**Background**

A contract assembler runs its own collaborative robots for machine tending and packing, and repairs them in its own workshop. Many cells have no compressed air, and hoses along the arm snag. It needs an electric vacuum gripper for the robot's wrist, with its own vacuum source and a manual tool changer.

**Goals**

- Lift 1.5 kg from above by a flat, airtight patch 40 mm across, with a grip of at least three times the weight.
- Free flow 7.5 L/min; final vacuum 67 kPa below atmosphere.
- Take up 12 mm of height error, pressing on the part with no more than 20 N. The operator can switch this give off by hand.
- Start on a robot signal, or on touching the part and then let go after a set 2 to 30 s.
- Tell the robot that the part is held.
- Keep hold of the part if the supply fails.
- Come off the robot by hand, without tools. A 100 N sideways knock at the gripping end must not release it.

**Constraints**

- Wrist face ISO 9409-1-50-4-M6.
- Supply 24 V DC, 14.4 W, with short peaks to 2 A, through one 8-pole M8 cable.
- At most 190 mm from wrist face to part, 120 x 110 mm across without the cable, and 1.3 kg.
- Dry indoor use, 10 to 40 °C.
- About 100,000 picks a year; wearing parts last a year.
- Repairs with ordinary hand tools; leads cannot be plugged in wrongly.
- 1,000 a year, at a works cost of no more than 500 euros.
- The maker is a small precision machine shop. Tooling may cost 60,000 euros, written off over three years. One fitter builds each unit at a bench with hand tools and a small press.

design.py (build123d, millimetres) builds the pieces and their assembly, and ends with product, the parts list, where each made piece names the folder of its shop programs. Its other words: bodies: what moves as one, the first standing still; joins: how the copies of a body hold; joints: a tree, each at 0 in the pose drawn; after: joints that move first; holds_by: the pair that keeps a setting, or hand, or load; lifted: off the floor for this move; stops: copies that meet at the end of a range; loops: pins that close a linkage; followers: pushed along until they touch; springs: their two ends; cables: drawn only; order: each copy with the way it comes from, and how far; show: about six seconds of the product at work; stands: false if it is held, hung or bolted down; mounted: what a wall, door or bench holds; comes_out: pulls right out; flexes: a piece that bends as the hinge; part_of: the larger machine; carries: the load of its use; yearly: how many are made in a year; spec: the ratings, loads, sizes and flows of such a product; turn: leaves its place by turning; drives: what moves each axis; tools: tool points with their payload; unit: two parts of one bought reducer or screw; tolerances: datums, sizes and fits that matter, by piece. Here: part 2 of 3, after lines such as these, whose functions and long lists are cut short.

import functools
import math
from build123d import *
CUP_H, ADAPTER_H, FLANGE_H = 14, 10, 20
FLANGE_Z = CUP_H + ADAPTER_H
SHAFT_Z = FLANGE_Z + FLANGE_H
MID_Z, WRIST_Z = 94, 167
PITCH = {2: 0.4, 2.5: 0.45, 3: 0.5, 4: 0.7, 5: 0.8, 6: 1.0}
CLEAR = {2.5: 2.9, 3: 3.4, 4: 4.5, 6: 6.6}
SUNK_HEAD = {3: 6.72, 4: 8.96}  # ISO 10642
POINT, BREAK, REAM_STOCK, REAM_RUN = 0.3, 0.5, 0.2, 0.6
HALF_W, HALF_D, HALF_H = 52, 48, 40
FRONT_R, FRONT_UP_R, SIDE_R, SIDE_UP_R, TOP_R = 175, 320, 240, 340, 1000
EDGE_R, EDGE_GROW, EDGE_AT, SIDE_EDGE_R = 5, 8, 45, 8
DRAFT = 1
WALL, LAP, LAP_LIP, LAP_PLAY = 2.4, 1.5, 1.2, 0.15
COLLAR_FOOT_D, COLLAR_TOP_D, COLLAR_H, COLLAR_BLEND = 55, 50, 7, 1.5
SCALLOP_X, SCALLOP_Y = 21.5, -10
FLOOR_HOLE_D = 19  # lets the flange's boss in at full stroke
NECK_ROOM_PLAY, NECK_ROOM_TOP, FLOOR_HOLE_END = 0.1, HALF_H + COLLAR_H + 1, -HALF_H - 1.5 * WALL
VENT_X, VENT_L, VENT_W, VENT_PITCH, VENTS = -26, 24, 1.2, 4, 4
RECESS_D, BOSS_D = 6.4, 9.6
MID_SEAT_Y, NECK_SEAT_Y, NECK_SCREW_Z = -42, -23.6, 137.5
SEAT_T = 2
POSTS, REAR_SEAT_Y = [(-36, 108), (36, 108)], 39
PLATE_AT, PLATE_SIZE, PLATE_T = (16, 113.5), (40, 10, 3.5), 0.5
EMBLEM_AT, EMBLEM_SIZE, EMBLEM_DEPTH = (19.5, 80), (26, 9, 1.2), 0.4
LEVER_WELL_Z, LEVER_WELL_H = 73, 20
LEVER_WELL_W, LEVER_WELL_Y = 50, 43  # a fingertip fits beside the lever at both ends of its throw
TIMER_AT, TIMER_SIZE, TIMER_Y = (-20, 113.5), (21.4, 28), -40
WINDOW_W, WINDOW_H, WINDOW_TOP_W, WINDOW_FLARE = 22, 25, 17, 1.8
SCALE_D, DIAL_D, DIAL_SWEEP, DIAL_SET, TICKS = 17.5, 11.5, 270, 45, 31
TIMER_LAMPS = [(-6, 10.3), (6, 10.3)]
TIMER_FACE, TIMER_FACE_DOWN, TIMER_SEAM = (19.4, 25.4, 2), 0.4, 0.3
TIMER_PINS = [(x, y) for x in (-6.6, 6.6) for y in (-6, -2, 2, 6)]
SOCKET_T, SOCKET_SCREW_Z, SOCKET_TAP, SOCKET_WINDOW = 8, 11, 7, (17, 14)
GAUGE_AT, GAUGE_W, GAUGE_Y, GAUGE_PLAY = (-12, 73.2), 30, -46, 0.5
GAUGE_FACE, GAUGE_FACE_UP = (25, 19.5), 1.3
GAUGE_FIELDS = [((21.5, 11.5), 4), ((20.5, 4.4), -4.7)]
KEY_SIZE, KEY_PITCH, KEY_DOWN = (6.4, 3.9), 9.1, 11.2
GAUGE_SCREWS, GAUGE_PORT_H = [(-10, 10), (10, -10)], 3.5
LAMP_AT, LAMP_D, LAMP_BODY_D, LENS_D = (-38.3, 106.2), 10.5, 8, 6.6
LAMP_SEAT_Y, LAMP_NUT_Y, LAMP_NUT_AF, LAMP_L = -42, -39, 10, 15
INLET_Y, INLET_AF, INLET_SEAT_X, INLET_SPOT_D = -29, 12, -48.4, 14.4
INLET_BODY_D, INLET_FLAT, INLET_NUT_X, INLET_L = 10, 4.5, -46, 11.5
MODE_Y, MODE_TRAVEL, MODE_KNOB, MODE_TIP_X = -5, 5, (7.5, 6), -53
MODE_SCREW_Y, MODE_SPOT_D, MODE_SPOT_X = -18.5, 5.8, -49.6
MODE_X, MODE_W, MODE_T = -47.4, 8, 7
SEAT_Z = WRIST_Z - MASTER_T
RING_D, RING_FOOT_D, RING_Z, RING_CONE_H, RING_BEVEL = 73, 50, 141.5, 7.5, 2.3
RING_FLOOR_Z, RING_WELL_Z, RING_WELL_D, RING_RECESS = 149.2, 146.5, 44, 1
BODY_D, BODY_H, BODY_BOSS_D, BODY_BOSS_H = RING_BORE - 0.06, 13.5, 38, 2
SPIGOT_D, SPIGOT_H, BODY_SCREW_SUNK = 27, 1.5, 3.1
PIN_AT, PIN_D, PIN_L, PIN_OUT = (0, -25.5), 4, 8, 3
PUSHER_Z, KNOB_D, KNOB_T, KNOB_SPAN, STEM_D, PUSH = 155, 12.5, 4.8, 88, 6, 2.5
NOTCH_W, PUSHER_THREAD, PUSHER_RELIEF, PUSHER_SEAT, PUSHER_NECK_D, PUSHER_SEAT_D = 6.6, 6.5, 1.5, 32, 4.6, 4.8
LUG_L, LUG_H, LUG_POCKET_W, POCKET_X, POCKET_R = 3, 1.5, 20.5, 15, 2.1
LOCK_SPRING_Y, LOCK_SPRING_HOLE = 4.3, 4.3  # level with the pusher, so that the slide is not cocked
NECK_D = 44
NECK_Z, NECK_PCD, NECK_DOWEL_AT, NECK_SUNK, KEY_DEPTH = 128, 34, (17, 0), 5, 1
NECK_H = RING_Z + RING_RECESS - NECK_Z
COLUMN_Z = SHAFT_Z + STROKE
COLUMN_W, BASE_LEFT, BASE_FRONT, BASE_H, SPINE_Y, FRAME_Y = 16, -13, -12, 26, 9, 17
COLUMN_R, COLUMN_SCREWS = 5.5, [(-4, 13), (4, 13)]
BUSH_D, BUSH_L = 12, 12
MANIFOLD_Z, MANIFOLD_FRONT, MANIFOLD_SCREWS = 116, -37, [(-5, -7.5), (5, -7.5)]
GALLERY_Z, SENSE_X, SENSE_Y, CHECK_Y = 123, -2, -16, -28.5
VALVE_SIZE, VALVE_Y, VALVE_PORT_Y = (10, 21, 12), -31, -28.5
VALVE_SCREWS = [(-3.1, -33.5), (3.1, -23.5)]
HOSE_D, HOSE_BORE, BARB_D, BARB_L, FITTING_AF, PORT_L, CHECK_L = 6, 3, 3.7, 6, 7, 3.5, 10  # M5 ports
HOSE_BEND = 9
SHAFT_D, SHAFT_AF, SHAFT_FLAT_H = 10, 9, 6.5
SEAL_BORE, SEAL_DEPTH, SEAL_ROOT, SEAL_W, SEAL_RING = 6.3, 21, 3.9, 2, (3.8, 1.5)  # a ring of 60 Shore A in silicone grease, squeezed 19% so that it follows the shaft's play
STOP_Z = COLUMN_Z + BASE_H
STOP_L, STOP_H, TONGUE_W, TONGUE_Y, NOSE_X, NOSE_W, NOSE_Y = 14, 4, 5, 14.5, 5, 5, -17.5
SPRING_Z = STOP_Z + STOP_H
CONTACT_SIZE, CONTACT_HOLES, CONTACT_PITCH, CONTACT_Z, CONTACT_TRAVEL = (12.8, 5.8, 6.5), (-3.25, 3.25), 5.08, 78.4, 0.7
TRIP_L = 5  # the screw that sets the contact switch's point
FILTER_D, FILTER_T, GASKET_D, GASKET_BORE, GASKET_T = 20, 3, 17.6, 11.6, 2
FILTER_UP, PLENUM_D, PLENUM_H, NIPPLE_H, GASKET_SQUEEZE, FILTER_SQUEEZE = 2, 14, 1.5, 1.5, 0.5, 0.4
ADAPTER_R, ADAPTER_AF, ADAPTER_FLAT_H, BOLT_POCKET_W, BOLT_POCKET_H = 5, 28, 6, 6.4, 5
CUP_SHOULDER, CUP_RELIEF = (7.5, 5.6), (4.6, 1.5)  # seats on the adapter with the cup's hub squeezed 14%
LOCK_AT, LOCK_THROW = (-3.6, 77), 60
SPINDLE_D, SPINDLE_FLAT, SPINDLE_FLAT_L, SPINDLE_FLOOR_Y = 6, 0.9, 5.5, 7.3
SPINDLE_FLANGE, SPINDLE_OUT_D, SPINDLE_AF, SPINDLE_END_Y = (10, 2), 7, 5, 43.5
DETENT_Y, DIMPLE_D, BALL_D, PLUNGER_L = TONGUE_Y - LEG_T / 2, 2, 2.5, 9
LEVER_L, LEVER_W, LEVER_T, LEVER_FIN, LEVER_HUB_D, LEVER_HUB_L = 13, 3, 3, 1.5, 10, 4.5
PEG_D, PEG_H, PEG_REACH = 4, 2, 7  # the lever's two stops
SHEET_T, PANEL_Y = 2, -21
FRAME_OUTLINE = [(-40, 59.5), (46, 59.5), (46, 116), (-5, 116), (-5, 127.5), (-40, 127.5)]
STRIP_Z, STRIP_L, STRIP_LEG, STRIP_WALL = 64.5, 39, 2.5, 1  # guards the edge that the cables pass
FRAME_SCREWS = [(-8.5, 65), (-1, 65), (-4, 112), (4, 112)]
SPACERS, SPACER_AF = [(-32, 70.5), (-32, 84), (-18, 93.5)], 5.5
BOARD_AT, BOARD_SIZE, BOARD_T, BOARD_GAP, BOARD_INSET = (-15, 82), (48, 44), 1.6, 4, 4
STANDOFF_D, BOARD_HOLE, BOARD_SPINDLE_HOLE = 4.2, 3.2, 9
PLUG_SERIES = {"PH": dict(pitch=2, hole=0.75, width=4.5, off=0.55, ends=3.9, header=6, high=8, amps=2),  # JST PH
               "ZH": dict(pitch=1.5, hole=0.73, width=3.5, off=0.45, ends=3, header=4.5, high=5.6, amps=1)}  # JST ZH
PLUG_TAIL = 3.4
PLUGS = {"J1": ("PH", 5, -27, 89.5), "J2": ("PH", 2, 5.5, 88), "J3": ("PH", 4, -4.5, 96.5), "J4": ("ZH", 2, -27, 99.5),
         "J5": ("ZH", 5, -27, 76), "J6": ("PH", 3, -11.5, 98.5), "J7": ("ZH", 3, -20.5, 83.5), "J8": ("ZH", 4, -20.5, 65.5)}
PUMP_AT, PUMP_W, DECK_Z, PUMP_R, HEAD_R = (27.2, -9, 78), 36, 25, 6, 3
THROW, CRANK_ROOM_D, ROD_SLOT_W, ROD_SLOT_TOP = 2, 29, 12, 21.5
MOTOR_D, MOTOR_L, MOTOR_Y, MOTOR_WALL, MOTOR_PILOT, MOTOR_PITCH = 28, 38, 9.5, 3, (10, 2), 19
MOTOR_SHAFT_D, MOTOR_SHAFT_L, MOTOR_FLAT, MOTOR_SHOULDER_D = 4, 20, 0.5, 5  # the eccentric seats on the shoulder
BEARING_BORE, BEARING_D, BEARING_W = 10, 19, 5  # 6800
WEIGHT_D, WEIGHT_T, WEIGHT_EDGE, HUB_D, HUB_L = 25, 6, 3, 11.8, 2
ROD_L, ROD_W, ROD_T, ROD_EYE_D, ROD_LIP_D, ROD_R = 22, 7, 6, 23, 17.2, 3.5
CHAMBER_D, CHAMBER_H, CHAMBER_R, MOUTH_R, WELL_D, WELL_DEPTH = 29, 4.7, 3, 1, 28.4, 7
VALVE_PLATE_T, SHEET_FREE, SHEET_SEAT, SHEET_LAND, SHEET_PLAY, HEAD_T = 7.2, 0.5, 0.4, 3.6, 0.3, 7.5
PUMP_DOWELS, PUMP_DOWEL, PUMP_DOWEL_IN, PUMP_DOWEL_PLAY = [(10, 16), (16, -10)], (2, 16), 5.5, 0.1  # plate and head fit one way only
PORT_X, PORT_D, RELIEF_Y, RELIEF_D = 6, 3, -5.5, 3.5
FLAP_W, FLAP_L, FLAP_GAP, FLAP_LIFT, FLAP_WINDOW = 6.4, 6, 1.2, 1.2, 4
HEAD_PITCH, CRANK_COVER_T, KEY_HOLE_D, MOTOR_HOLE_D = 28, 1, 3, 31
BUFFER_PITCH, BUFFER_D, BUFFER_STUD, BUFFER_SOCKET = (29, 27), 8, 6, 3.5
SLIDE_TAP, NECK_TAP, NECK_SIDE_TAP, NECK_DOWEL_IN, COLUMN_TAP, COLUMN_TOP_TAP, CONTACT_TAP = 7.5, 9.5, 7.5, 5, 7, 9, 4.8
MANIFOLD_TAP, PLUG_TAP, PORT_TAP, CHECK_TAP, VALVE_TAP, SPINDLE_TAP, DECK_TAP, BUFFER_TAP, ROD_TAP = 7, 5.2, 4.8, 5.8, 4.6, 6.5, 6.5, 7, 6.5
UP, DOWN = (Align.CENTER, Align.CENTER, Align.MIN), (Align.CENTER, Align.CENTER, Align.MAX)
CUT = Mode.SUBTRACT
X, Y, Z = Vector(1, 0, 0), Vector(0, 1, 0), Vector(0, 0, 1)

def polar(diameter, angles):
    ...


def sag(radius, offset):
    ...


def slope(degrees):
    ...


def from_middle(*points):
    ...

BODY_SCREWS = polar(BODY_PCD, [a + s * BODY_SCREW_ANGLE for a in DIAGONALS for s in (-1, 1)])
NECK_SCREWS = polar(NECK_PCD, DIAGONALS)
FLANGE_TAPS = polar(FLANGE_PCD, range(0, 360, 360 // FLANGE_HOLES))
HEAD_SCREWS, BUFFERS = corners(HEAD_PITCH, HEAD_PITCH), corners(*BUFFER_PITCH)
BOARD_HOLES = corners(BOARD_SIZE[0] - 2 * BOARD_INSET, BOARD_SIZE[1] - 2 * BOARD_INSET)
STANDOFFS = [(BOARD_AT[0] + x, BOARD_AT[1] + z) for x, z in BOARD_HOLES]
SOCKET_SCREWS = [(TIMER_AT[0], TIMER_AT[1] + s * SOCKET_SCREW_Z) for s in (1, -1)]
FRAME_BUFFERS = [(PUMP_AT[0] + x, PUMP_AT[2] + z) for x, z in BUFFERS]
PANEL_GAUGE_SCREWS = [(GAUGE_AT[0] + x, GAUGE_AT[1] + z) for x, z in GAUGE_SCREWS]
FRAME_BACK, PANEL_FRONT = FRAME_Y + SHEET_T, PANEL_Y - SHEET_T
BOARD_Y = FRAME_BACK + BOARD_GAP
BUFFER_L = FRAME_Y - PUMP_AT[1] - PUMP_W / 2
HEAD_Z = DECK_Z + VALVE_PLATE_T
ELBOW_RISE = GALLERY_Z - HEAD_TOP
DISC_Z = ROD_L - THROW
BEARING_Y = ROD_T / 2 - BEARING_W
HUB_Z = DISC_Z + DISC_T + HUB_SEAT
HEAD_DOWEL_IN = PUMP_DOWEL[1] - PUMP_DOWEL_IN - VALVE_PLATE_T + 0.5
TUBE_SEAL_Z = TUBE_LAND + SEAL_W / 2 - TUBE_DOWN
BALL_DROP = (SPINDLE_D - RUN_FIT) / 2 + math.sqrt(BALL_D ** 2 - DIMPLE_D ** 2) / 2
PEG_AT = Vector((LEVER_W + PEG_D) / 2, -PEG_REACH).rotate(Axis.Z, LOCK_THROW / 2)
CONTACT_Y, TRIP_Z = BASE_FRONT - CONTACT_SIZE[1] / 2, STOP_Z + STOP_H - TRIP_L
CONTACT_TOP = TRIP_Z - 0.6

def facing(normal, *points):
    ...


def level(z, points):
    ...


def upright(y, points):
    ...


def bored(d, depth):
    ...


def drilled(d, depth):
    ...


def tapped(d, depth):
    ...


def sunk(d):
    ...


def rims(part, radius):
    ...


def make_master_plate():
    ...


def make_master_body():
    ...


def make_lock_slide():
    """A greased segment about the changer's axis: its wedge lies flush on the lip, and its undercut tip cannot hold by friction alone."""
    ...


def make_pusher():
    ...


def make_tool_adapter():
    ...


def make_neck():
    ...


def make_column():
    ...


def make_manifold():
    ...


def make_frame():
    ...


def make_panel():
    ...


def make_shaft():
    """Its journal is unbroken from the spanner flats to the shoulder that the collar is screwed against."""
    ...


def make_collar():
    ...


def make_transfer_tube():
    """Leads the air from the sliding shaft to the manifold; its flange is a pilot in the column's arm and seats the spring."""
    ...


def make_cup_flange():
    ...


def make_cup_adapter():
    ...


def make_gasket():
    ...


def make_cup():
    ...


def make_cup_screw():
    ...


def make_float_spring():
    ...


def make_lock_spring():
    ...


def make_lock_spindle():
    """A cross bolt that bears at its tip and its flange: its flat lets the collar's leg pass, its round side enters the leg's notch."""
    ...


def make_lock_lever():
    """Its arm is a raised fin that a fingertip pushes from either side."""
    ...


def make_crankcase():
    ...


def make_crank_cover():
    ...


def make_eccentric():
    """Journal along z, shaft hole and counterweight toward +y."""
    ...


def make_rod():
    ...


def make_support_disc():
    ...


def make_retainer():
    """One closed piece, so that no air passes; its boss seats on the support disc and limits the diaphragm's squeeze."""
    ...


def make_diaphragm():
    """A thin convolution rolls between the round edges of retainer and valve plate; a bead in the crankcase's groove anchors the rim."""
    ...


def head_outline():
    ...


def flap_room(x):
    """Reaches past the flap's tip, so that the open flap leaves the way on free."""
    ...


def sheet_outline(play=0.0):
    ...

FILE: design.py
def make_valve_plate():
    """The inlet flap drops into its pocket; the outlet flap seats on the plain port. The head seats on the rim round the sheet."""
    with BuildPart() as plate:
        extrude(head_outline(), amount=VALVE_PLATE_T)
        Cylinder(CHAMBER_D / 2, CHAMBER_H, align=UP, mode=CUT)
        fillet(rims(plate, CHAMBER_D / 2)[-1], CHAMBER_R)
        fillet(rims(plate, CHAMBER_D / 2)[0], MOUTH_R)
        with Locations(*PUMP_DOWELS):
            Hole((PUMP_DOWEL[0] + PUMP_DOWEL_PLAY) / 2)
        for outline, depth in ((sheet_outline(SHEET_PLAY), SHEET_SEAT), (flap_room(PORT_X), SHEET_SEAT + FLAP_LIFT)):
            with BuildSketch(Plane.XY.offset(VALVE_PLATE_T)):
                add(outline)
            extrude(amount=-depth, mode=CUT)
        with Locations((-PORT_X, 0)):
            Hole(PORT_D / 2)
        with Locations((PORT_X, RELIEF_Y)):
            Hole(RELIEF_D / 2)
    return plate.part


def make_valve_sheet():
    with BuildPart() as sheet:
        with BuildSketch():
            add(sheet_outline())
            with GridLocations(2 * PORT_X, 0, 2, 1):
                add(flap_slit(), mode=CUT)
        extrude(amount=SHEET_FREE)
    return sheet.part


def flap_slit():
    inner, outer, root = FLAP_W / 2, FLAP_W / 2 + FLAP_GAP, FLAP_L / 2
    with BuildSketch() as slit:
        with BuildLine():
            ThreePointArc((inner, 0), (0, -inner), (-inner, 0))
            ThreePointArc((outer, -FLAP_WINDOW), (0, -FLAP_WINDOW - outer), (-outer, -FLAP_WINDOW))
            for s in (1, -1):
                Line((s * inner, 0), (s * inner, root))
                ThreePointArc((s * inner, root), (s * (inner + outer) / 2, root + FLAP_GAP / 2), (s * outer, root))
                Line((s * outer, root), (s * outer, -FLAP_WINDOW))
        make_face()
    return slit.sketch


def make_pump_head():
    with BuildPart() as head:
        extrude(head_outline(), amount=HEAD_T)
        extrude(flap_room(-PORT_X), amount=FLAP_LIFT, mode=CUT)
        with Locations((PORT_X, 0, HEAD_T)):
            tapped(5, PORT_TAP)
            Hole(PORT_D / 2)
        with Locations((-PORT_X, RELIEF_Y)):
            Hole(RELIEF_D / 2)
        with Locations(*level(HEAD_T, HEAD_SCREWS)):
            sunk(SUNK_HEAD[3])
        with facing(-Z, *level(0, PUMP_DOWELS)):
            drilled(PUMP_DOWEL[0] + PUMP_DOWEL_PLAY, HEAD_DOWEL_IN)
    return head.part


# ---- Covers: both are built with the outside toward -y and the origin in the middle of the housing
@functools.cache
def skin(inset=0.0):
    """Half of the housing, running a little past the parting."""
    past, reach = 4, 55
    lead = math.sin(math.radians(DRAFT))
    hub = (HALF_W - SIDE_R * math.cos(math.radians(DRAFT)), SIDE_R * lead, 0)
    with BuildPart() as side:
        with BuildSketch(Plane.XZ.offset(-hub[1])):
            with BuildLine():
                crown = ThreePointArc(*[(hub[0] + SIDE_R - inset - sag(SIDE_UP_R, z), z) for z in (-reach, 0, reach)])
                Polyline(crown @ 1, (hub[0], reach), (hub[0], -reach), crown @ 0)
            make_face()
        revolve(axis=Axis(hub, -Z), revolution_arc=25)
    with BuildPart() as half:
        for x in (-reach, -reach / 2, 0, reach / 2, reach):
            with BuildSketch(Plane.YZ.offset(x)) as section:
                with BuildLine():
                    roof = [(y, HALF_H - inset - sag(TOP_R, TOP_R * lead - y) + sag(TOP_R, TOP_R * lead)) for y in (past, -reach / 2, -reach)]
                    top, floor = ThreePointArc(*roof), ThreePointArc(*[(y, -z) for y, z in roof])
                    Line(top @ 0, floor @ 0)
                    Line(top @ 1, floor @ 1)
                make_face()
                with Locations((inset - HALF_D + sag(FRONT_R, x) + FRONT_UP_R, 0)):
                    Circle(FRONT_UP_R, mode=Mode.INTERSECT)
                fillet(section.vertices().sort_by(Axis.X)[:2], EDGE_R + EDGE_GROW * (x / EDGE_AT) ** 2 - inset)
        loft()
        add(side.part, mode=Mode.INTERSECT)
        add(side.part.mirror(Plane.YZ), mode=Mode.INTERSECT)
        flanks = half.faces().sort_by(lambda f: abs(f.center().X))[-2:]
        fillet([e for f in flanks for e in f.edges() if e.center().Y < past - 0.1], SIDE_EDGE_R - inset)
    return half.part


@functools.cache
def cover_outside():
    flare = (COLLAR_FOOT_D - COLLAR_TOP_D) / 2 / COLLAR_H
    with BuildPart() as collar:
        with Locations((0, 0, HALF_H - 2)):
            Cone(COLLAR_FOOT_D / 2 + 2 * flare, COLLAR_TOP_D / 2 - flare, COLLAR_H + 3, align=UP)
        split(bisect_by=Plane((0, 0, HALF_H + COLLAR_H), z_dir=(0, slope(DRAFT), -1)))
    with BuildPart() as outside:
        add(skin())
        add(collar.part)
        split(bisect_by=Plane.XZ)
        flank = outside.faces().filter_by(GeomType.CONE)
        fillet([e for e in flank.edges() if e.bounding_box().max.Z < HALF_H + 1], COLLAR_BLEND)
    return outside.part


def neck_room():
    with BuildPart() as room:
        with Locations((0, 0, NECK_ROOM_TOP)):
            Cone(NECK_D / 2 + 1.2, NECK_D / 2 + NECK_ROOM_PLAY, COLLAR_H + 5, align=DOWN)
    return room.part


@functools.cache
def cover_room():
    with BuildPart() as room:
        add(skin(WALL))
        add(neck_room())
    return room.part


def lap(inset, start, end):
    """A straight band of the rim's outline, from y = start to end."""
    with BuildPart() as band:
        extrude(Pos(0, start, 0) * section(skin(inset), Plane.XZ, mode=Mode.PRIVATE), amount=end - start, dir=Y)
    return band.part


def floor_hole():
    with BuildPart() as hole:
        with Locations((0, 0, FLOOR_HOLE_END)):
            Cylinder(FLOOR_HOLE_D / 2, 3 * WALL, align=UP)
    return hole.part


def knob_slot(side):
    """The mode knob's slot in the wall on that side: -1 in the front cover, 1 in the rear one."""
    half, reach = MODE_KNOB[1] / 2 + 0.4, (MODE_TRAVEL + MODE_KNOB[0]) / 2 + 0.5 + side * MODE_Y
    with BuildPart() as slot:
        with BuildSketch(Plane.YZ.offset(side * HALF_W)):
            Polygon((-reach, -half), (LAP + 1, -half - 0.25), (LAP + 1, half + 0.25), (-reach, half), align=None)
        extrude(amount=WALL + 1, both=True)
    return slot.part


def on_front(at):
    """The plane that touches the front face there."""
    (x, z), = from_middle(at)
    normal = Vector(x / FRONT_R, -1, z / FRONT_UP_R)
    return Plane((x, sag(FRONT_R, x) + sag(FRONT_UP_R, z) - HALF_D, z), x_dir=(1, x / FRONT_R, 0), z_dir=normal)


def crown_strip(depth, thickness):
    """Section of a strip that lies at that depth under the front's crown."""
    with BuildSketch() as strip:
        with Locations((0, -FRONT_R)):
            Circle(FRONT_R - depth)
            Circle(FRONT_R - depth - thickness, mode=CUT)
        Rectangle(PLATE_SIZE[0] + 10, PLATE_SIZE[0], mode=Mode.INTERSECT)
    return strip.sketch


def field(at, size, depth, play=0.0):
    """A shallow recess that follows the front's crown."""
    with BuildPart() as recess:
        with BuildSketch(Plane.XZ.offset(HALF_D + 1)):
            with Locations(*from_middle(at)):
                RectangleRounded(size[0] + 2 * play, size[1] + 2 * play, size[2] + play)
        extrude(amount=-8, taper=DRAFT)
        with BuildSketch(Plane(on_front(at).location * Plane.XZ.location)):
            add(crown_strip(depth, 10))
        extrude(amount=size[1], both=True, mode=CUT)
    return recess.part


def funnel(grow, end_y):
    """The timer's barrel-shaped window, flared toward the outside."""
    with BuildPart() as window:
        for y in (-HALF_D - 1, end_y):
            g = grow + WINDOW_FLARE * (y - TIMER_Y) / (-HALF_D - TIMER_Y)
            with BuildSketch(Plane.XZ.offset(-y).shift_origin(upright(y, from_middle(TIMER_AT))[0])) as barrel:
                with BuildLine():
                    w, h = WINDOW_TOP_W / 2 + 0.8 * g, WINDOW_H / 2 + g
                    right, left = [ThreePointArc((s * w, -h), (s * (WINDOW_W / 2 + 1.2 * g), 0), (s * w, h)) for s in (1, -1)]
                    Line(right @ 0, left @ 0)
                    Line(right @ 1, left @ 1)
                make_face()
                fillet(barrel.vertices(), 2 + g / 2)
        loft()
    return window.part


def stud(d, length):
    """Drafted round, d across at the current locations and widening up from them."""
    Cone(d / 2, d / 2 + length * slope(DRAFT), length, align=UP)


@functools.cache
def front_bosses():
    with BuildPart() as bosses:
        add(funnel(1.6, TIMER_Y - 0.1))
        with facing(-Y, (0, MID_SEAT_Y + SEAT_T, 0)):
            stud(BOSS_D, 8)
        with facing(-Y, *upright(LAMP_NUT_Y, from_middle(LAMP_AT))):
            stud(LAMP_D + 1.5, 8)
        pads = [(INLET_NUT_X, INLET_Y + INLET_AF / 2 + 0.3, 0, INLET_SPOT_D), (MODE_X, MODE_SCREW_Y + 4.5, 0, MODE_W + 2)]
        ribs = [(MODE_X + 0.8, -LAP - 1, s * (MODE_W / 2 + 0.9), 1.2) for s in (1, -1)]
        for (x, y, z, width), lean in [(pad, 0) for pad in pads] + [(rib, 0.6) for rib in ribs]:
            run = y + HALF_D
            root = width / 2 + 0.6 * slope(DRAFT) * run
            with BuildSketch(Plane((x, y, z), x_dir=(-slope(lean), 1, 0), z_dir=(1, slope(lean), 0))):
                Polygon((0, -width / 2), (0, width / 2), (-run, root), (-run, -root), align=None)
            extrude(amount=8, dir=-X)
        add(skin(WALL / 2), mode=Mode.INTERSECT)
    with BuildPart() as seat:
        with facing(-Y, (0, 1 - NECK_D / 2, NECK_SCREW_Z - MID_Z)):
            stud(RECESS_D - 0.6, 2.4)
        Cylinder(NECK_D / 2 - 0.02, 3 * HALF_H, mode=CUT)
    return [*bosses.part.solids(), *seat.part.solids()]


@functools.cache
def front_windows():
    """All that opens toward the front."""
    neck_z = NECK_SCREW_Z - MID_Z
    with BuildPart() as windows:
        add([funnel(0, TIMER_Y + 0.5), field(PLATE_AT, PLATE_SIZE, PLATE_T + 0.05, 0.25), field(EMBLEM_AT, EMBLEM_SIZE, EMBLEM_DEPTH)])
        with BuildSketch(Plane.XZ.offset(HALF_D - 11.5)):
            with Locations(*from_middle(GAUGE_AT)):
                RectangleRounded(GAUGE_W + 2 * GAUGE_PLAY - 0.3, GAUGE_W + 2 * GAUGE_PLAY - 0.3, 1.2)
        extrude(amount=13, taper=-DRAFT)
        for (x, z), seat, spot, hole in (((0, MID_Z), MID_SEAT_Y, RECESS_D, CLEAR[3]), (LAMP_AT, LAMP_SEAT_Y, LAMP_D + 0.4, LAMP_BODY_D + 0.2)):
            with facing(-Y, (x, seat, z - MID_Z)):
                stud(spot, 8)
                Cylinder(hole / 2, 3.5, align=DOWN)
        with BuildSketch(Plane.XZ.offset(-NECK_SEAT_Y)):
            with Locations((0, neck_z + 2.5)):
                SlotCenterToCenter(5, RECESS_D, rotation=90)
        extrude(amount=6, taper=-DRAFT)
        with facing(-Y, (0, NECK_SEAT_Y, neck_z)):
            Cylinder(CLEAR[3] / 2, 3, align=DOWN)
        with BuildSketch(Plane.XZ.offset(-SCALLOP_Y)):
            with Locations((SCALLOP_X, HALF_H + 0.3)):
                RectangleRounded(8, 10, 0.5, align=(Align.MIN, Align.MIN))
        extrude(amount=10, taper=-DRAFT)
    return windows.part


def side_holes():
    with BuildPart() as holes:
        for y, seat, spot, hole in ((INLET_Y, INLET_SEAT_X, INLET_SPOT_D, INLET_BODY_D + 0.2), (MODE_SCREW_Y, MODE_SPOT_X, MODE_SPOT_D, CLEAR[2.5])):
            with facing(-X, (seat, y, 0)):
                stud(spot, 5)
                Cylinder(hole / 2, 2.8, align=DOWN)
        with Locations((INLET_SEAT_X, INLET_Y, INLET_FLAT + 0.1)):  # keeps the connector from turning
            Box(3, INLET_BODY_D, 2, align=(Align.MIN, Align.CENTER, Align.MIN), mode=CUT)
    return holes.part


def vents():
    with BuildPart() as slots:
        with BuildSketch(Plane.XY.offset(WALL + 1.2 - HALF_H)):
            with Locations(*[(VENT_X, -VENT_PITCH * (k + 1)) for k in range(VENTS)]):
                SlotOverall(VENT_L, VENT_W)
        extrude(amount=-WALL - 2, taper=-DRAFT)
    return slots.part


def front_rebate():
    return lap(LAP_LIP, -LAP - LAP_PLAY, 1)


def make_front_cover():
    with BuildPart() as cover:
        add(cover_outside())
        add(cover_room(), mode=CUT)
        add(front_bosses())
        for opening in (front_rebate(), floor_hole(), knob_slot(-1), front_windows(), side_holes(), vents()):
            add(opening, mode=CUT)
    return cover.part


def lever_well(grow):
    with BuildPart() as well:
        with BuildSketch(Plane.XZ.offset(LEVER_WELL_Y - grow)):
            with Locations(*from_middle((0, LEVER_WELL_Z))):
                RectangleRounded(LEVER_WELL_W + 2 * grow, LEVER_WELL_H + 2 * grow, 3 + grow)
        extrude(amount=8, taper=-DRAFT)
    return well.part


@functools.cache
def rear_bosses():
    with BuildPart() as bosses:
        add(lever_well(SEAT_T))
        with facing(-Y, *upright(SEAT_T - REAR_SEAT_Y, from_middle(*POSTS))):
            stud(BOSS_D, 10)
        add(skin(WALL / 2), mode=Mode.INTERSECT)
    return bosses.part.solids()


def rear_windows():
    with BuildPart() as windows:
        add(lever_well(0))
        with facing(-Y, (-LOCK_AT[0], -LEVER_WELL_Y, LOCK_AT[1] - MID_Z)):
            Cylinder(LEVER_HUB_D / 2 + 0.4, SEAT_T + 0.5, align=DOWN)
        with facing(-Y, *[(s * PEG_AT.X - LOCK_AT[0], -LEVER_WELL_Y, LOCK_AT[1] + PEG_AT.Y - MID_Z) for s in (1, -1)]):
            Cylinder(PEG_D / 2, PEG_H, align=UP, mode=CUT)
        with facing(-Y, *upright(-REAR_SEAT_Y, from_middle(*POSTS))):
            stud(RECESS_D, 10)
            Cylinder(CLEAR[3] / 2, SEAT_T + 0.5, align=DOWN)
    return windows.part


def rear_tongue():
    return lap(LAP_LIP + LAP_PLAY, -0.5, LAP)


def make_rear_cover():
    with BuildPart() as cover:
        add([cover_outside(), rear_tongue()])
        add(cover_room(), mode=CUT)
        add(rear_bosses())
        add([floor_hole(), knob_slot(1)], mode=CUT)
        add(rear_windows(), mode=CUT)
    return cover.part


def make_nameplate():
    with BuildPart() as plate:
        with BuildSketch(Plane.XZ):
            add(crown_strip(0, PLATE_T))
        extrude(amount=PLATE_SIZE[1], both=True)
        with BuildSketch():
            RectangleRounded(*PLATE_SIZE)
        extrude(amount=3, both=True, mode=Mode.INTERSECT)
    return plate.part


# ---- Board: seen from the rear, so its x runs against the product's
def on_board(x, z):
    return BOARD_AT[0] - x, z - BOARD_AT[1]


def plug_pins(series, poles):
    return [(0, (k - (poles - 1) / 2) * PLUG_SERIES[series]["pitch"]) for k in range(poles)]


def make_board():
    with BuildPart() as board:
        with BuildSketch():
            RectangleRounded(*BOARD_SIZE, 2)
            with Locations(*BOARD_HOLES):
                Circle(BOARD_HOLE / 2, mode=CUT)
            with Locations(on_board(*LOCK_AT)):
                Circle(BOARD_SPINDLE_HOLE / 2, mode=CUT)
            for series, poles, x, z in PLUGS.values():
                with Locations(on_board(x, z)), Locations(*plug_pins(series, poles)):
                    Circle(PLUG_SERIES[series]["hole"] / 2, mode=CUT)
        extrude(amount=BOARD_T)
    return board.part


# ---- Standard parts: bought units have their outer shape only, and the bearing is two plain rings
def hex_socket(af, top, depth):
    with BuildSketch(Plane.XY.offset(top)) as socket:
        RegularPolygon(af / 2, 6, major_radius=False)
    extrude(socket.sketch, amount=-depth, mode=CUT)


@functools.cache
def make_cap_screw(d, length):
    head, af = {3: (5.5, 2.5), 4: (7, 3)}[d]
    with BuildPart() as screw:
        Cylinder(head / 2, d, align=UP)
        Cylinder(d / 2, length, align=DOWN)
        chamfer([rims(screw, head / 2)[-1], rims(screw, d / 2)[0]], 0.1 * d)
        hex_socket(af, d, 0.55 * d)
    return screw.part


@functools.cache
def make_pan_screw(d, length):
    head, high = {2: (4, 1.6), 2.5: (5, 2.1), 3: (5.6, 2.4)}[d]
    with BuildPart() as screw:
        Cylinder(head / 2, high, align=UP)
        fillet(rims(screw, head / 2)[-1], 0.55 * high)
        Cylinder(d / 2, length, align=DOWN)
        chamfer(rims(screw, d / 2)[0], 0.12 * d)
        with Locations((0, 0, high)):
            for turn in (0, 90):
                Box(d, 0.22 * d, 0.6 * high, rotation=(0, 0, turn), align=DOWN, mode=CUT)
    return screw.part


@functools.cache
def make_sunk_screw(d, length):
    with BuildPart() as screw:
        Cone(d / 2, SUNK_HEAD[d] / 2, (SUNK_HEAD[d] - d) / 2, align=DOWN)
        Cylinder(d / 2, length, align=DOWN)
        chamfer(rims(screw, d / 2)[0], 0.1 * d)
        hex_socket(d / 2 + 0.5, 0, 0.44 * d)
    return screw.part


def make_set_screw(d, length):
    with BuildPart() as screw:
        Cylinder(d / 2, length, align=DOWN)
        chamfer(rims(screw, d / 2)[0], 0.12 * d)
        hex_socket(d / 2, 0, 0.5 * d)
    return screw.part


def make_dowel(d, length):
    with BuildPart() as pin:
        Cylinder(d / 2, length, align=UP)
        chamfer(pin.edges().filter_by(GeomType.CIRCLE), 0.1 * d)
    return pin.part


@functools.cache
def make_sleeve(outer, bore, length):
    with BuildPart() as sleeve:
        Cylinder(outer / 2, length, align=UP)
        Hole(bore / 2)
    return sleeve.part


@functools.cache
def make_hex_sleeve(af, bore, length):
    with BuildPart() as sleeve:
        with BuildSketch():
            RegularPolygon(af / 2, 6, major_radius=False, rotation=30)
            Circle(bore / 2, mode=CUT)
        extrude(amount=length)
    return sleeve.part


def make_o_ring(bore, cord):
    with BuildPart() as ring:
        Torus((bore + cord) / 2, cord / 2)
    return ring.part


def make_filter():
    """Mesh in a rubber rim."""
    with BuildPart() as disc:
        Cylinder(FILTER_D / 2 - 0.1, FILTER_T, align=UP)
        with Locations((0, 0, FILTER_T)):
            bored(GASKET_BORE + 1, FILTER_T - 0.5)
        with GridLocations(2.2, 2.2, 4, 4):
            Box(1.8, 1.8, FILTER_T, mode=CUT)
    return disc.part


def make_motor():
    with BuildPart() as motor:
        Cylinder(MOTOR_D / 2, MOTOR_L, align=DOWN)
        chamfer(rims(motor, MOTOR_D / 2)[0], 1.5)
        with GridLocations(MOTOR_PITCH, 0, 2, 1):
            bored(3, 4.5)
        Cylinder(MOTOR_PILOT[0] / 2, MOTOR_PILOT[1], align=UP)
        with Locations((0, 0, MOTOR_PILOT[1])):
            bored(MOTOR_SHOULDER_D + 0.06, MOTOR_L - 2)
    return motor.part


def make_motor_shaft():
    with BuildPart() as shaft:
        with Locations((0, 0, 4.1 - MOTOR_L)):
            Cylinder(MOTOR_SHOULDER_D / 2, MOTOR_L - 4.1 + MOTOR_Y - ROD_T / 2, align=UP)
        with Locations((0, 0, MOTOR_SHAFT_L)):
            Cylinder(MOTOR_SHAFT_D / 2, MOTOR_SHAFT_L, align=DOWN)
            chamfer(rims(shaft, MOTOR_SHAFT_D / 2)[-1], 0.3)
            with Locations((0, MOTOR_SHAFT_D / 2, 0)):
                Box(MOTOR_SHAFT_D, 2 * MOTOR_FLAT, WEIGHT_T + 1, align=DOWN, mode=CUT)
    return shaft.part


def make_buffer():
    with BuildPart() as buffer:
        Cylinder(BUFFER_D / 2, BUFFER_L, align=UP)
        Cylinder(3 / 2, BUFFER_STUD, align=DOWN)
        with Locations((0, 0, BUFFER_L)):
            bored(3, BUFFER_SOCKET)
    return buffer.part


def make_edge_strip():
    with BuildPart() as strip:
        with BuildSketch():
            with Locations((-STRIP_WALL, 0)):
                RectangleRounded(STRIP_LEG + STRIP_WALL, SHEET_T + 2 * STRIP_WALL, 0.8 * STRIP_WALL, align=(Align.MIN, Align.CENTER))
            Rectangle(STRIP_LEG, SHEET_T, align=(Align.MIN, Align.CENTER), mode=CUT)
        extrude(amount=STRIP_L)
    return strip.part


def barb():
    Cylinder(HOSE_BORE / 2 + 0.1, BARB_L / 2, align=UP)
    with Locations((0, 0, BARB_L / 2)):
        Cone(BARB_D / 2, HOSE_BORE / 2, BARB_L / 2, align=UP)


def make_nipple(length, bore):
    """M5 stud, hexagon and barb: the plain nipple, and the check valve."""
    with BuildPart() as nipple:
        with BuildSketch():
            RegularPolygon(FITTING_AF / 2, 6, major_radius=False)
        extrude(amount=length)
        Cylinder(5 / 2, PORT_L, align=DOWN)
        with Locations((0, 0, length)):
            barb()
        Hole(bore / 2)
    return nipple.part


def make_elbow(rise):
    with BuildPart() as elbow:
        Box(FITTING_AF, FITTING_AF, rise + FITTING_AF / 2, align=UP)
        fillet(elbow.edges().filter_by(Axis.Z), 1)
        Cylinder(5 / 2, PORT_L, align=DOWN)
        with facing(X, (FITTING_AF / 2, 0, rise)):
            barb()
        with facing(X, (FITTING_AF / 2 + BARB_L, 0, rise)):
            bored(2.3, FITTING_AF / 2 + BARB_L)
        with facing(-Z, (0, 0, -PORT_L)):
            bored(2.6, PORT_L + rise + 1.3)
    return elbow.part


def make_hose(path):
    with BuildPart() as hose:
        with BuildSketch(Plane(path @ 0, z_dir=path % 0)):
            Circle(HOSE_D / 2)
            Circle(HOSE_BORE / 2, mode=CUT)
        sweep(path=path)
    return hose.part


def make_suction_hose():
    """From the check valve, round a quarter turn, to the pump's inlet."""
    across, back = PUMP_AT[0] + PORT_X - COLUMN_W / 2 - CHECK_L - 0.5, PUMP_AT[1] - FITTING_AF / 2 - 0.5 - CHECK_Y
    with BuildLine() as path:
        FilletPolyline((0, 0), (across, 0), (across, back), radius=HOSE_BEND)
    return make_hose(path.wire())


def make_sense_hose():
    """From the manifold, through an S, down to the pressure switch."""
    drop, across = MANIFOLD_Z - 3.5 - GAUGE_AT[1] - FITTING_AF / 2 - 0.5, GAUGE_AT[0] - SENSE_X
    with BuildLine(Plane.XZ) as path:
        Line((0, 0), (0, -BARB_L))
        first = TangentArc((0, -BARB_L), (across / 2, -drop / 2), tangent=(0, -1))
        TangentArc((across / 2, -drop / 2), (across, BARB_L - drop), tangent=first % 1)
        Line((across, BARB_L - drop), (across, -drop))
    return make_hose(path.wire())


def make_release_valve():
    with BuildPart() as valve:
        Box(*VALVE_SIZE, align=DOWN)
        fillet(valve.edges().filter_by(Axis.Z), 1)
        with Locations(*[(x, y - VALVE_Y) for x, y in VALVE_SCREWS]):
            Hole(1.1)
        with Locations((0, VALVE_PORT_Y - VALVE_Y, 0)):
            bored(2, 3)
        with facing(X, (VALVE_SIZE[0] / 2, VALVE_PORT_Y - VALVE_Y, -6)):
            bored(2, 3)
    return valve.part


def make_contact_switch():
    with BuildPart() as switch:
        Box(*CONTACT_SIZE, align=DOWN)
        with facing(Y, *[(x, 0, CONTACT_Z - CONTACT_TOP) for x in CONTACT_HOLES]):
            Hole(1.05)
        with Locations((NOSE_X, 0, 0)):
            Box(1.3, 3, 3, align=DOWN, mode=CUT)
        with Locations((0, 0, -CONTACT_SIZE[2])), GridLocations(CONTACT_PITCH, 0, 3, 1):
            Box(0.9, 0.5, 3, align=DOWN)
    return switch.part


def make_contact_button():
    with BuildPart() as button:
        Box(1.2, 2.9, 3.5, align=DOWN)
        fillet(button.edges().filter_by(Axis.Y).group_by(Axis.Z)[-1], 0.5)
    return button.part


def make_plunger():
    with BuildPart() as plunger:
        Cylinder(4 / 2, PLUNGER_L, align=DOWN)
        bored(BALL_D + 0.06, 3)
        with Locations((0, 0, -PLUNGER_L)):
            Box(0.6, 4, 1, align=UP, mode=CUT)
    return plunger.part


def make_ball():
    with BuildPart() as ball:
        Sphere(BALL_D / 2)
    return ball.part

def make_timer():
    length = FRAME_Y - SOCKET_T - TIMER_Y
    with BuildPart() as timer:
        Box(*TIMER_SIZE, length, align=DOWN)
        fillet(timer.edges().filter_by(Axis.Z), 2)
        with BuildSketch() as seam:
            with Locations((0, -TIMER_FACE_DOWN)):
                RectangleRounded(*TIMER_FACE)
            offset(amount=-TIMER_SEAM, mode=CUT)
        extrude(seam.sketch, -TIMER_SEAM, mode=CUT)
        bored(4.06, 5)
        with Locations(*TIMER_LAMPS):
            bored(2.6, 1)
        with Locations((0, -SCALE_D / 2 - 0.9, 0)):
            Box(3, 1.4, 1, align=UP)
        with Locations(*level(-length, TIMER_PINS)):
            Box(2.2, 0.6, 6, align=DOWN)
    return timer.part


def make_timer_scale():
    with BuildPart() as scale_ring:
        Cylinder(SCALE_D / 2, 0.6, align=UP)
        Hole(2.5)
        for k in range(TICKS):
            with Locations((0, 0, 0.6)), PolarLocations(SCALE_D / 2, 1, 90 - DIAL_SWEEP / 2 + k * DIAL_SWEEP / (TICKS - 1)):
                Box(2.4 if k % 5 else 4, 0.3, 0.25, align=DOWN, mode=CUT)
    return scale_ring.part


def make_timer_dial():
    with BuildPart() as dial:
        with Locations((0, 0, 0.7)):
            Cylinder(DIAL_D / 2, 4.3, align=UP)
            chamfer(rims(dial, DIAL_D / 2)[-1], BREAK)
            with PolarLocations(DIAL_D / 2, 6, 120):
                Box(1, 3.2, 3.4, align=UP)
            with Locations((0, DIAL_D / 2 + 0.9, 0)):
                Box(0.7, 3, 0.8, align=UP)
            Cylinder(2, 5.6, align=DOWN)
        with Locations((0, 0, 5)):
            Box(1.2, 8, 0.8, align=DOWN, mode=CUT)
            Box(4.5, 0.9, 0.8, align=DOWN, mode=CUT)
    return dial.part


def make_lens(d, sunk_depth, crown):
    with BuildPart() as lens:
        Cylinder(d / 2, sunk_depth, align=DOWN)
        Cylinder(d / 2, crown, align=UP)
        fillet(rims(lens, d / 2)[-1], 0.9 * crown)
    return lens.part


def make_timer_socket():
    with BuildPart() as socket:
        Box(*TIMER_SIZE, SOCKET_T, align=UP)
        fillet(socket.edges().filter_by(Axis.Z), 2)
        Box(SOCKET_WINDOW[0] - 1, SOCKET_WINDOW[1] - 1, SHEET_T + 1, align=DOWN)
        with Locations(*level(SOCKET_T, TIMER_PINS)):
            Box(2.2, 0.56, 6.5, align=DOWN, mode=CUT)
        with Locations((0, 0, -SHEET_T - 1)), GridLocations(4, 8, 4, 2):
            Box(2, 0.5, 4, align=DOWN)
        with facing(-Z, (0, SOCKET_SCREW_Z, 0), (0, -SOCKET_SCREW_Z, 0)):
            bored(3, SOCKET_TAP)
    return socket.part


def make_gauge():
    """The pressure switch's case; its face is z = 0."""
    length = PANEL_FRONT - GAUGE_Y
    with BuildPart() as gauge:
        Box(GAUGE_W, GAUGE_W, length, align=DOWN)
        fillet(gauge.edges().filter_by(Axis.Z), 2)
        chamfer(gauge.edges().group_by(Axis.Z)[-1], BREAK)
        with BuildSketch():
            with Locations((0, GAUGE_FACE_UP)):
                RectangleRounded(*GAUGE_FACE, 1)
            with Locations((0, -KEY_DOWN)), GridLocations(KEY_PITCH, 0, 3, 1):
                RectangleRounded(*KEY_SIZE, 1.3)
        extrude(amount=-1.5, mode=CUT)
        with facing(-Z, (0, 0, -length)):
            Cylinder(4.5, GAUGE_PORT_H, align=UP)
        with facing(-Z, (0, 0, -length - GAUGE_PORT_H)):
            bored(5, PORT_L + 2)
        with facing(-Z, *level(-length, GAUGE_SCREWS)):
            bored(3, 5)
    return gauge.part


def make_gauge_display():
    with BuildPart() as display:
        with BuildSketch(Plane.XY.offset(-1.5)):
            RectangleRounded(*GAUGE_FACE, 1)
        extrude(amount=1.1)
    return display.part


def make_gauge_bezel():
    with BuildPart() as bezel:
        with BuildSketch():
            RectangleRounded(*GAUGE_FACE, 1)
            for size, up in GAUGE_FIELDS:
                with Locations((0, up - GAUGE_FACE_UP)):
                    Rectangle(*size, mode=CUT)
        extrude(amount=-0.4)
    return bezel.part


def make_gauge_key():
    with BuildPart() as key:
        with BuildSketch(Plane.XY.offset(-1.5)):
            RectangleRounded(*KEY_SIZE, 1.3)
        extrude(amount=2.4)
        fillet(key.edges().group_by(Axis.Z)[-1], BREAK)
    return key.part


def make_lamp():
    with BuildPart() as lamp:
        Cylinder(LAMP_D / 2, 3, align=UP)
        chamfer(rims(lamp, LAMP_D / 2)[-1], 0.8)
        Cylinder(LAMP_BODY_D / 2, LAMP_L - 3, align=DOWN)
        with Locations((0, 0, 3)):
            bored(LENS_D, 2)
        with Locations((0, 0, 3 - LAMP_L)), GridLocations(3, 0, 2, 1):
            Box(0.5, 2, 3, align=DOWN)
    return lamp.part


def make_inlet():
    """Flush M8 x 1 panel socket with 8 poles, IEC 61076-2-104: the cable's plug screws into it."""
    with BuildPart() as inlet:
        with BuildSketch():
            RegularPolygon(INLET_AF / 2, 6, major_radius=False, rotation=30)
        extrude(amount=2)
        Cylinder(INLET_BODY_D / 2 - 0.3, 3, align=UP)
        Cylinder(INLET_BODY_D / 2, INLET_L, align=DOWN)
        with Locations((0, -INLET_FLAT, 0)):
            Box(INLET_BODY_D, 2, INLET_L, align=(Align.CENTER, Align.MAX, Align.MAX), mode=CUT)
        with Locations((0, 0, 3)):
            bored(8, 7)
            Cylinder(5.2 / 2, 7, align=DOWN)
            with Locations((0, 0), *polar(3.6, [90 + k * 360 / 7 for k in range(7)])):
                bored(0.7, 5)
    return inlet.part


def make_mode_switch():
    ear = MODE_Y - MODE_SCREW_Y
    with BuildPart() as switch:
        with BuildSketch():
            RectangleRounded(2 * ear + 5, MODE_W, 1.5)
            with GridLocations(2 * ear, 0, 2, 1):
                Circle(2.5 / 2, mode=CUT)
        extrude(amount=-1.3)
        Box(MODE_KNOB[0] + MODE_TRAVEL + 4, MODE_W - 0.6, MODE_T, align=DOWN)
        Box(MODE_KNOB[0] + MODE_TRAVEL, MODE_KNOB[1] + 0.1, 4, align=DOWN, mode=CUT)
        with Locations((0, 0, -MODE_T)), GridLocations(5, 0, 3, 1):
            Box(0.5, 2, 2.5, align=DOWN)
    return switch.part


def make_mode_knob():
    high = MODE_X - MODE_TIP_X
    with BuildPart() as knob:
        with Locations((0, 0, high)):
            Box(*MODE_KNOB, high + 3.95, align=DOWN)
            fillet(knob.edges().filter_by(Axis.Y).group_by(Axis.Z)[-1], 1)
            with GridLocations(1.6, 0, 3, 1):
                Box(0.6, MODE_KNOB[1], 0.4, align=DOWN, mode=CUT)
    return knob.part


def make_plug(series, poles):
    """A keyed header with its plug in."""
    size = PLUG_SERIES[series]
    length = (poles - 1) * size["pitch"]
    with BuildPart() as plug:
        with Locations((size["off"], 0, 0)):
            Box(size["width"], length + size["ends"], size["header"], align=UP)
        Box(size["width"] - 1.5, length + size["ends"] - 0.9, size["high"], align=UP)
        with Locations((size["off"] + size["width"] / 2, 0, 2)):
            Box(1, length + 0.8, size["high"], align=UP, mode=CUT)
        with Locations(*plug_pins(series, poles)):
            Cylinder(0.3, PLUG_TAIL, align=DOWN)
    return plug.part


# ---- Placing
def toward(normal, point, x_dir=None):
    return Plane(point, x_dir=x_dir or (Y if abs(normal.X) > 0.5 else X), z_dir=normal).location


def front(y, at):
    return toward(-Y, (at[0], y, at[1]))


def rear(y, at):
    return toward(Y, (at[0], y, at[1]), -X)


def under(z, at):
    return toward(-Z, (*at, z))


if __name__ == "__main__":
    pump, sides = Pos(*PUMP_AT), (Rot(0, 0, 180), Rot(0, 0, 0))
    middle, timer, gauge = Pos(0, 0, MID_Z), front(TIMER_Y, TIMER_AT), front(GAUGE_Y, GAUGE_AT)
    lock_slide, pusher, lock_spring, key = make_lock_slide(), make_pusher(), make_lock_spring(), make_gauge_key()
    buffer, timer_lamp, pump_dowel = make_buffer(), make_lens(2.6, 1, 0.4), make_dowel(*PUMP_DOWEL)
    lock = toward(Y, (LOCK_AT[0], 0, LOCK_AT[1]))
    journal = pump * front(BEARING_Y, (0, -THROW))
    assembly = Compound(children=[
        Pos(0, 0, SEAT_Z) * make_master_plate(),  # Master plate-1
        Pos(0, 0, SEAT_Z) * make_master_body(),  # Master body-1
        *[under(SEAT_Z - BODY_H + BODY_SCREW_SUNK, p) * make_cap_screw(3, 14) for p in BODY_SCREWS],  # Master screw
        Pos(*PIN_AT, SEAT_Z - BODY_H - PIN_OUT) * make_dowel(PIN_D, PIN_L),  # Locating pin-1
        *[s * Pos(0, 0, PUSHER_Z) * lock_slide for s in sides],  # Lock slide
        *[s * toward(X, (PUSHER_SEAT, 0, PUSHER_Z)) * pusher for s in sides],  # Pusher
        *[s * toward(X, (POCKET_X, y, PUSHER_Z)) * lock_spring for s in sides for y in (LOCK_SPRING_Y, -LOCK_SPRING_Y)],  # Lock spring
        Pos(0, 0, RING_Z) * make_tool_adapter(),  # Tool adapter-1
        *[Pos(*p, RING_WELL_Z) * make_sunk_screw(4, 12) for p in NECK_SCREWS],  # Adapter screw
        Pos(0, 0, NECK_Z) * make_neck(),  # Neck-1
        Pos(*NECK_DOWEL_AT, NECK_Z + NECK_H - NECK_DOWEL_IN) * make_dowel(3, 8),  # Neck dowel-1
        Pos(0, 0, COLUMN_Z) * make_column(),  # Column-1
        *[Pos(*p, NECK_Z + NECK_H - NECK_SUNK) * make_cap_screw(4, 16) for p in COLUMN_SCREWS],  # Column screw
        *[Pos(0, 0, z) * make_sleeve(BUSH_D, SHAFT_D, BUSH_L) for z in (COLUMN_Z, STOP_Z - BUSH_L)],  # Bush
        Pos(0, 0, MANIFOLD_Z) * make_manifold(),  # Manifold-1
        *[Pos(*p, NECK_Z + NECK_H - NECK_SUNK) * make_cap_screw(3, 14) for p in MANIFOLD_SCREWS],  # Manifold screw
        front(MANIFOLD_FRONT, (0, GALLERY_Z)) * make_set_screw(4, 4),  # Gallery plug-1
        toward(X, (COLUMN_W / 2, CHECK_Y, GALLERY_Z)) * make_nipple(CHECK_L, 2.3),  # Holding valve-1
        under(MANIFOLD_Z, (SENSE_X, SENSE_Y)) * make_nipple(3, 2.3),  # Sense nipple-1
        Pos(0, VALVE_Y, MANIFOLD_Z) * make_release_valve(),  # Release valve-1
        *[under(MANIFOLD_Z - VALVE_SIZE[2], p) * make_pan_screw(2, 16) for p in VALVE_SCREWS],  # Valve screw
        Pos(0, 0, MANIFOLD_Z) * make_transfer_tube(),  # Transfer tube-1
        Pos(0, 0, MANIFOLD_Z + TUBE_SEAL_Z) * make_o_ring(*SEAL_RING),  # Tube seal-1
        Pos(0, 0, SPRING_Z) * make_float_spring(),  # Float spring-1
        Pos(0, 0, SHAFT_Z) * make_shaft(),  # Shaft-1
        Pos(0, 0, STOP_Z) * make_collar(),  # Collar-1
        Pos(NOSE_X, CONTACT_Y, STOP_Z + STOP_H) * make_set_screw(3, TRIP_L),  # Trip screw-1
        Pos(0, 0, FLANGE_Z) * make_cup_flange(),  # Cup flange-1
        Pos(0, 0, FLANGE_Z + FILTER_UP) * make_filter(),  # Filter-1
        Pos(0, 0, FLANGE_Z + FILTER_UP - GASKET_T + GASKET_SQUEEZE / 2) * make_gasket(),  # Gasket-1
        Pos(0, 0, CUP_H) * make_cup_adapter(),  # Cup adapter-1
        *[under(CUP_H + BOLT_POCKET_H, p) * make_cap_screw(3, 14) for p in FLANGE_TAPS[::4]],  # Cup adapter bolt
        Pos(0, 0, 0) * make_cup(),  # Cup-1
        under(CUP_H - CUP_SHOULDER[1], (0, 0)) * make_cup_screw(),  # Cup screw-1
        Pos(0, CONTACT_Y, CONTACT_TOP) * make_contact_switch(),  # Contact switch-1
        Pos(NOSE_X, CONTACT_Y, TRIP_Z) * make_contact_button(),  # Contact button-1
        *[front(BASE_FRONT - CONTACT_SIZE[1], (x, CONTACT_Z)) * make_pan_screw(2, 10) for x in CONTACT_HOLES],  # Contact screw
        lock * make_lock_spindle(),  # Lock spindle-1
        lock * Pos(0, 0, SPINDLE_END_Y) * make_lock_lever(),  # Lock lever-1
        lock * Pos(0, 0, SPINDLE_END_Y + LEVER_T) * make_sunk_screw(3, 8),  # Lever screw-1
        toward(X, (LOCK_AT[0] - SPINDLE_D / 2 - 0.2, DETENT_Y, LOCK_AT[1])) * make_plunger(),  # Plunger-1
        Pos(LOCK_AT[0] - BALL_DROP, DETENT_Y, LOCK_AT[1]) * make_ball(),  # Plunger ball-1
        front(FRAME_BACK, (0, MID_Z)) * make_frame(),  # Frame-1
        Pos(FRAME_OUTLINE[0][0], FRAME_Y + SHEET_T / 2, STRIP_Z) * make_edge_strip(),  # Edge strip-1
        *[rear(FRAME_BACK, p) * make_pan_screw(3, 8) for p in FRAME_SCREWS],  # Frame screw
        *[rear(FRAME_Y, p) * make_sleeve(STANDOFF_D, 3, SHEET_T + BOARD_GAP) for p in STANDOFFS],  # Standoff
        *[rear(FRAME_BACK, p) * make_hex_sleeve(SPACER_AF, 3, REAR_SEAT_Y - SEAT_T - FRAME_BACK) for p in POSTS],  # Rear post
        *[front(FRAME_Y, p) * make_pan_screw(3, 8) for p in POSTS],  # Post screw
        front(PANEL_Y, (0, MID_Z)) * make_panel(),  # Panel-1
        *[front(FRAME_Y, p) * make_hex_sleeve(SPACER_AF, 3, FRAME_Y - PANEL_Y) for p in SPACERS],  # Spacer
        *[rear(FRAME_BACK, p) * make_pan_screw(3, 8) for p in SPACERS],  # Spacer screw
        *[front(PANEL_FRONT, p) * make_pan_screw(3, 8) for p in SPACERS],  # Panel screw
        front(PANEL_FRONT, (0, MID_Z)) * make_hex_sleeve(SPACER_AF, 3, PANEL_FRONT - MID_SEAT_Y - SEAT_T),  # Front post-1
        rear(PANEL_Y, (0, MID_Z)) * make_pan_screw(3, 8),  # Post screw-3
        gauge * make_gauge(),  # Pressure switch-1
        gauge * Pos(0, GAUGE_FACE_UP) * make_gauge_display(),  # Display-1
        gauge * Pos(0, GAUGE_FACE_UP) * make_gauge_bezel(),  # Display bezel-1
        *[gauge * Pos(s * KEY_PITCH, -KEY_DOWN) * key for s in (-1, 1)],  # Arrow key
        gauge * Pos(0, -KEY_DOWN) * key,  # Set key-1
        *[rear(PANEL_Y, p) * make_pan_screw(3, 6) for p in PANEL_GAUGE_SCREWS],  # Gauge screw
        toward(Y, (GAUGE_AT[0], PANEL_FRONT + GAUGE_PORT_H, GAUGE_AT[1]), Z) * make_elbow(SENSE_Y - PANEL_FRONT - GAUGE_PORT_H),  # Gauge elbow-1
        Pos(SENSE_X, SENSE_Y, MANIFOLD_Z - 3.5) * make_sense_hose(),  # Sense hose-1
        front(FRAME_Y, TIMER_AT) * make_timer_socket(),  # Timer socket-1
        *[rear(FRAME_BACK, p) * make_pan_screw(3, 8) for p in SOCKET_SCREWS],  # Socket screw
        timer * make_timer(),  # Timer-1
        timer * make_timer_scale(),  # Timer scale-1
        timer * Rot(0, 0, DIAL_SET) * make_timer_dial(),  # Timer dial-1
        *[timer * Pos(*p) * timer_lamp for p in TIMER_LAMPS],  # Timer lamp
        pump * make_crankcase(),  # Crankcase-1
        pump * front(MOTOR_Y, (0, 0)) * make_motor(),  # Motor-1
        pump * front(MOTOR_Y, (0, 0)) * make_motor_shaft(),  # Motor shaft-1
        *[pump * front(MOTOR_Y - MOTOR_WALL, (s * MOTOR_PITCH / 2, 0)) * make_pan_screw(3, 6) for s in (1, -1)],  # Motor screw
        journal * make_eccentric(),  # Eccentric-1
        journal * toward(Y, (0, THROW + MOTOR_SHAFT_D / 2 - MOTOR_FLAT + 6, HUB_L + WEIGHT_T / 2)) * make_set_screw(3, 6),  # Crank screw-1
        journal * Pos(0, 0, -BEARING_W) * make_sleeve(13, BEARING_BORE, BEARING_W),  # Bearing inner ring-1
        journal * Pos(0, 0, -BEARING_W) * make_sleeve(BEARING_D, 13.1, BEARING_W),  # Bearing outer ring-1
        pump * front(0, (0, -THROW)) * make_rod(),  # Rod-1
        pump * Pos(0, 0, DISC_Z) * make_support_disc(),  # Support disc-1
        pump * Pos(0, 0, DECK_Z) * make_diaphragm(),  # Diaphragm-1
        pump * Pos(0, 0, HUB_Z) * make_retainer(),  # Retainer-1
        *[pump * Pos(*p, DECK_Z - PUMP_DOWEL_IN) * pump_dowel for p in PUMP_DOWELS],  # Pump dowel
        pump * Pos(0, 0, DECK_Z) * make_valve_plate(),  # Valve plate-1
        pump * Pos(0, 0, HEAD_Z - SHEET_SEAT) * make_valve_sheet(),  # Valve sheet-1
        pump * Pos(0, 0, HEAD_Z) * make_pump_head(),  # Pump head-1
        *[pump * Pos(*p, HEAD_Z + HEAD_T) * make_sunk_screw(3, 20) for p in HEAD_SCREWS],  # Head screw
        pump * toward(Z, (PORT_X, 0, HEAD_Z + HEAD_T), -Y) * make_elbow(ELBOW_RISE),  # Pump elbow-1
        Pos(COLUMN_W / 2 + CHECK_L + 0.5, CHECK_Y, GALLERY_Z) * make_suction_hose(),  # Suction hose-1
        pump * front(-PUMP_W / 2, (0, 0)) * make_crank_cover(),  # Crank cover-1
        *[pump * front(-PUMP_W / 2 - CRANK_COVER_T, p) * make_pan_screw(3, 6) for p in BUFFERS[::2]],  # Crank cover screw
        *[pump * rear(PUMP_W / 2, p) * buffer for p in BUFFERS],  # Buffer
        *[rear(FRAME_BACK, p) * make_pan_screw(3, 5) for p in FRAME_BUFFERS],  # Buffer screw
        rear(BOARD_Y, BOARD_AT) * make_board(),  # Board-1
        *[rear(BOARD_Y + BOARD_T, p) * make_pan_screw(3, 6) for p in STANDOFFS],  # Board screw
        rear(BOARD_Y + BOARD_T, PLUGS["J1"][2:]) * make_plug(*PLUGS["J1"][:2]),  # Plug 5P-1
        rear(BOARD_Y + BOARD_T, PLUGS["J2"][2:]) * make_plug(*PLUGS["J2"][:2]),  # Plug 2P-1
        rear(BOARD_Y + BOARD_T, PLUGS["J3"][2:]) * make_plug(*PLUGS["J3"][:2]),  # Plug 4P-1
        rear(BOARD_Y + BOARD_T, PLUGS["J4"][2:]) * make_plug(*PLUGS["J4"][:2]),  # Small plug 2P-1
        rear(BOARD_Y + BOARD_T, PLUGS["J5"][2:]) * make_plug(*PLUGS["J5"][:2]),  # Small plug 5P-1
        rear(BOARD_Y + BOARD_T, PLUGS["J6"][2:]) * make_plug(*PLUGS["J6"][:2]),  # Plug 3P-1
        rear(BOARD_Y + BOARD_T, PLUGS["J7"][2:]) * make_plug(*PLUGS["J7"][:2]),  # Small plug 3P-1
        rear(BOARD_Y + BOARD_T, PLUGS["J8"][2:]) * make_plug(*PLUGS["J8"][:2]),  # Small plug 4P-1
        middle * make_front_cover(),  # Front cover-1
        middle * Rot(0, 0, 180) * make_rear_cover(),  # Rear cover-1
        *[front(y, (0, z)) * make_pan_screw(3, 8) for y, z in ((MID_SEAT_Y, MID_Z), (NECK_SEAT_Y, NECK_SCREW_Z))],  # Cover screw
        *[rear(REAR_SEAT_Y, p) * make_pan_screw(3, 8) for p in POSTS],  # Cover screw
        middle * on_front(PLATE_AT).location * make_nameplate(),  # Nameplate-1
        front(LAMP_SEAT_Y, LAMP_AT) * make_lamp(),  # Lamp-1
        front(LAMP_SEAT_Y - 3, LAMP_AT) * make_lens(LENS_D, 2, 1),  # Lamp lens-1
        rear(LAMP_NUT_Y, LAMP_AT) * make_hex_sleeve(LAMP_NUT_AF, LAMP_BODY_D, 2.5),  # Lamp nut-1
        toward(-X, (INLET_SEAT_X, INLET_Y, MID_Z)) * make_inlet(),  # Connector-1
        toward(X, (INLET_NUT_X, INLET_Y, MID_Z)) * make_hex_sleeve(INLET_AF, INLET_BODY_D, 2.5),  # Connector nut-1
        toward(-X, (MODE_X, MODE_Y, MID_Z)) * make_mode_switch(),  # Mode switch-1
        toward(-X, (MODE_X, MODE_Y + MODE_TRAVEL / 2, MID_Z)) * make_mode_knob(),  # Mode knob-1
        toward(-X, (MODE_SPOT_X, MODE_SCREW_Y, MID_Z)) * make_pan_screw(2.5, 4),  # Mode screw-1
    ])


# ---- Product
def each(name, count, first=1):
    return [f"{name}-{k}" for k in range(first, first + count)]


def made(name, material, finish, **more):
    return {name: {"folder": name.lower().replace(" ", "_"), "material": material, "finish": finish, **more}}


def bought(name, what, finish=None, grams=None, **more):
    given = {"bought": what, "finish": finish, "grams": grams, **more}
    return {name: {k: v for k, v in given.items() if v is not None}}


def thread(male, d, start, end, pitch=None):
    return {"male": male, "d": d, "pitch": pitch or PITCH[d], "from": list(start), "to": list(end)}


def along_z(male, d, z0, z1, pitch=None, at=(0, 0)):
    return thread(male, d, (*at, z0), (*at, z1), pitch)


def put(copies, way, travel):
    return {"put": [copies] if isinstance(copies, str) else copies, "from": list(way), "travel": travel}


def group(name, first, *steps):
    return {"group": name, "steps": [{"put": [first] if isinstance(first, str) else first}, *steps]}


def copies_in(steps):
    return [c for s in steps for c in (copies_in(s["steps"]) if "group" in s else s["put"]) if c[0] != "@"]


ALU, SHEET_ALU = "aluminium 6061-T6", "aluminium 5052-H32"
MOTOR = "brushless DC motor 28 x 38 with built-in driver and thermal cut-out, stepped shaft, 24 V 8 W 5000 rpm"
TIMER = "miniature on-delay timer 24 V DC, 2 to 30 s"
GAUGE = "digital pressure switch 30 x 30, 0 to -101 kPa, 24 V DC, two PNP outputs and 1 to 5 V"
LAMP, INLET = "LED panel lamp 8 mm, green, 24 V 10 mA", "M8 flush panel connector, 8 poles, 30 V 1.5 A"
MODE, CONTACT = "slide switch SPDT 30 V 0.5 A", "ultra-subminiature microswitch SPDT 30 V 0.1 A, 0.75 N"
PLUNGER, HOSE = "ball plunger M4 x 9, 4 to 10 N", f"silicone vacuum hose {HOSE_D} x {HOSE_BORE}, 70 Shore A"
M5_STUD = [along_z(True, 5, 0, -PORT_L)]
GAUGE_BACK = GAUGE_Y - PANEL_FRONT
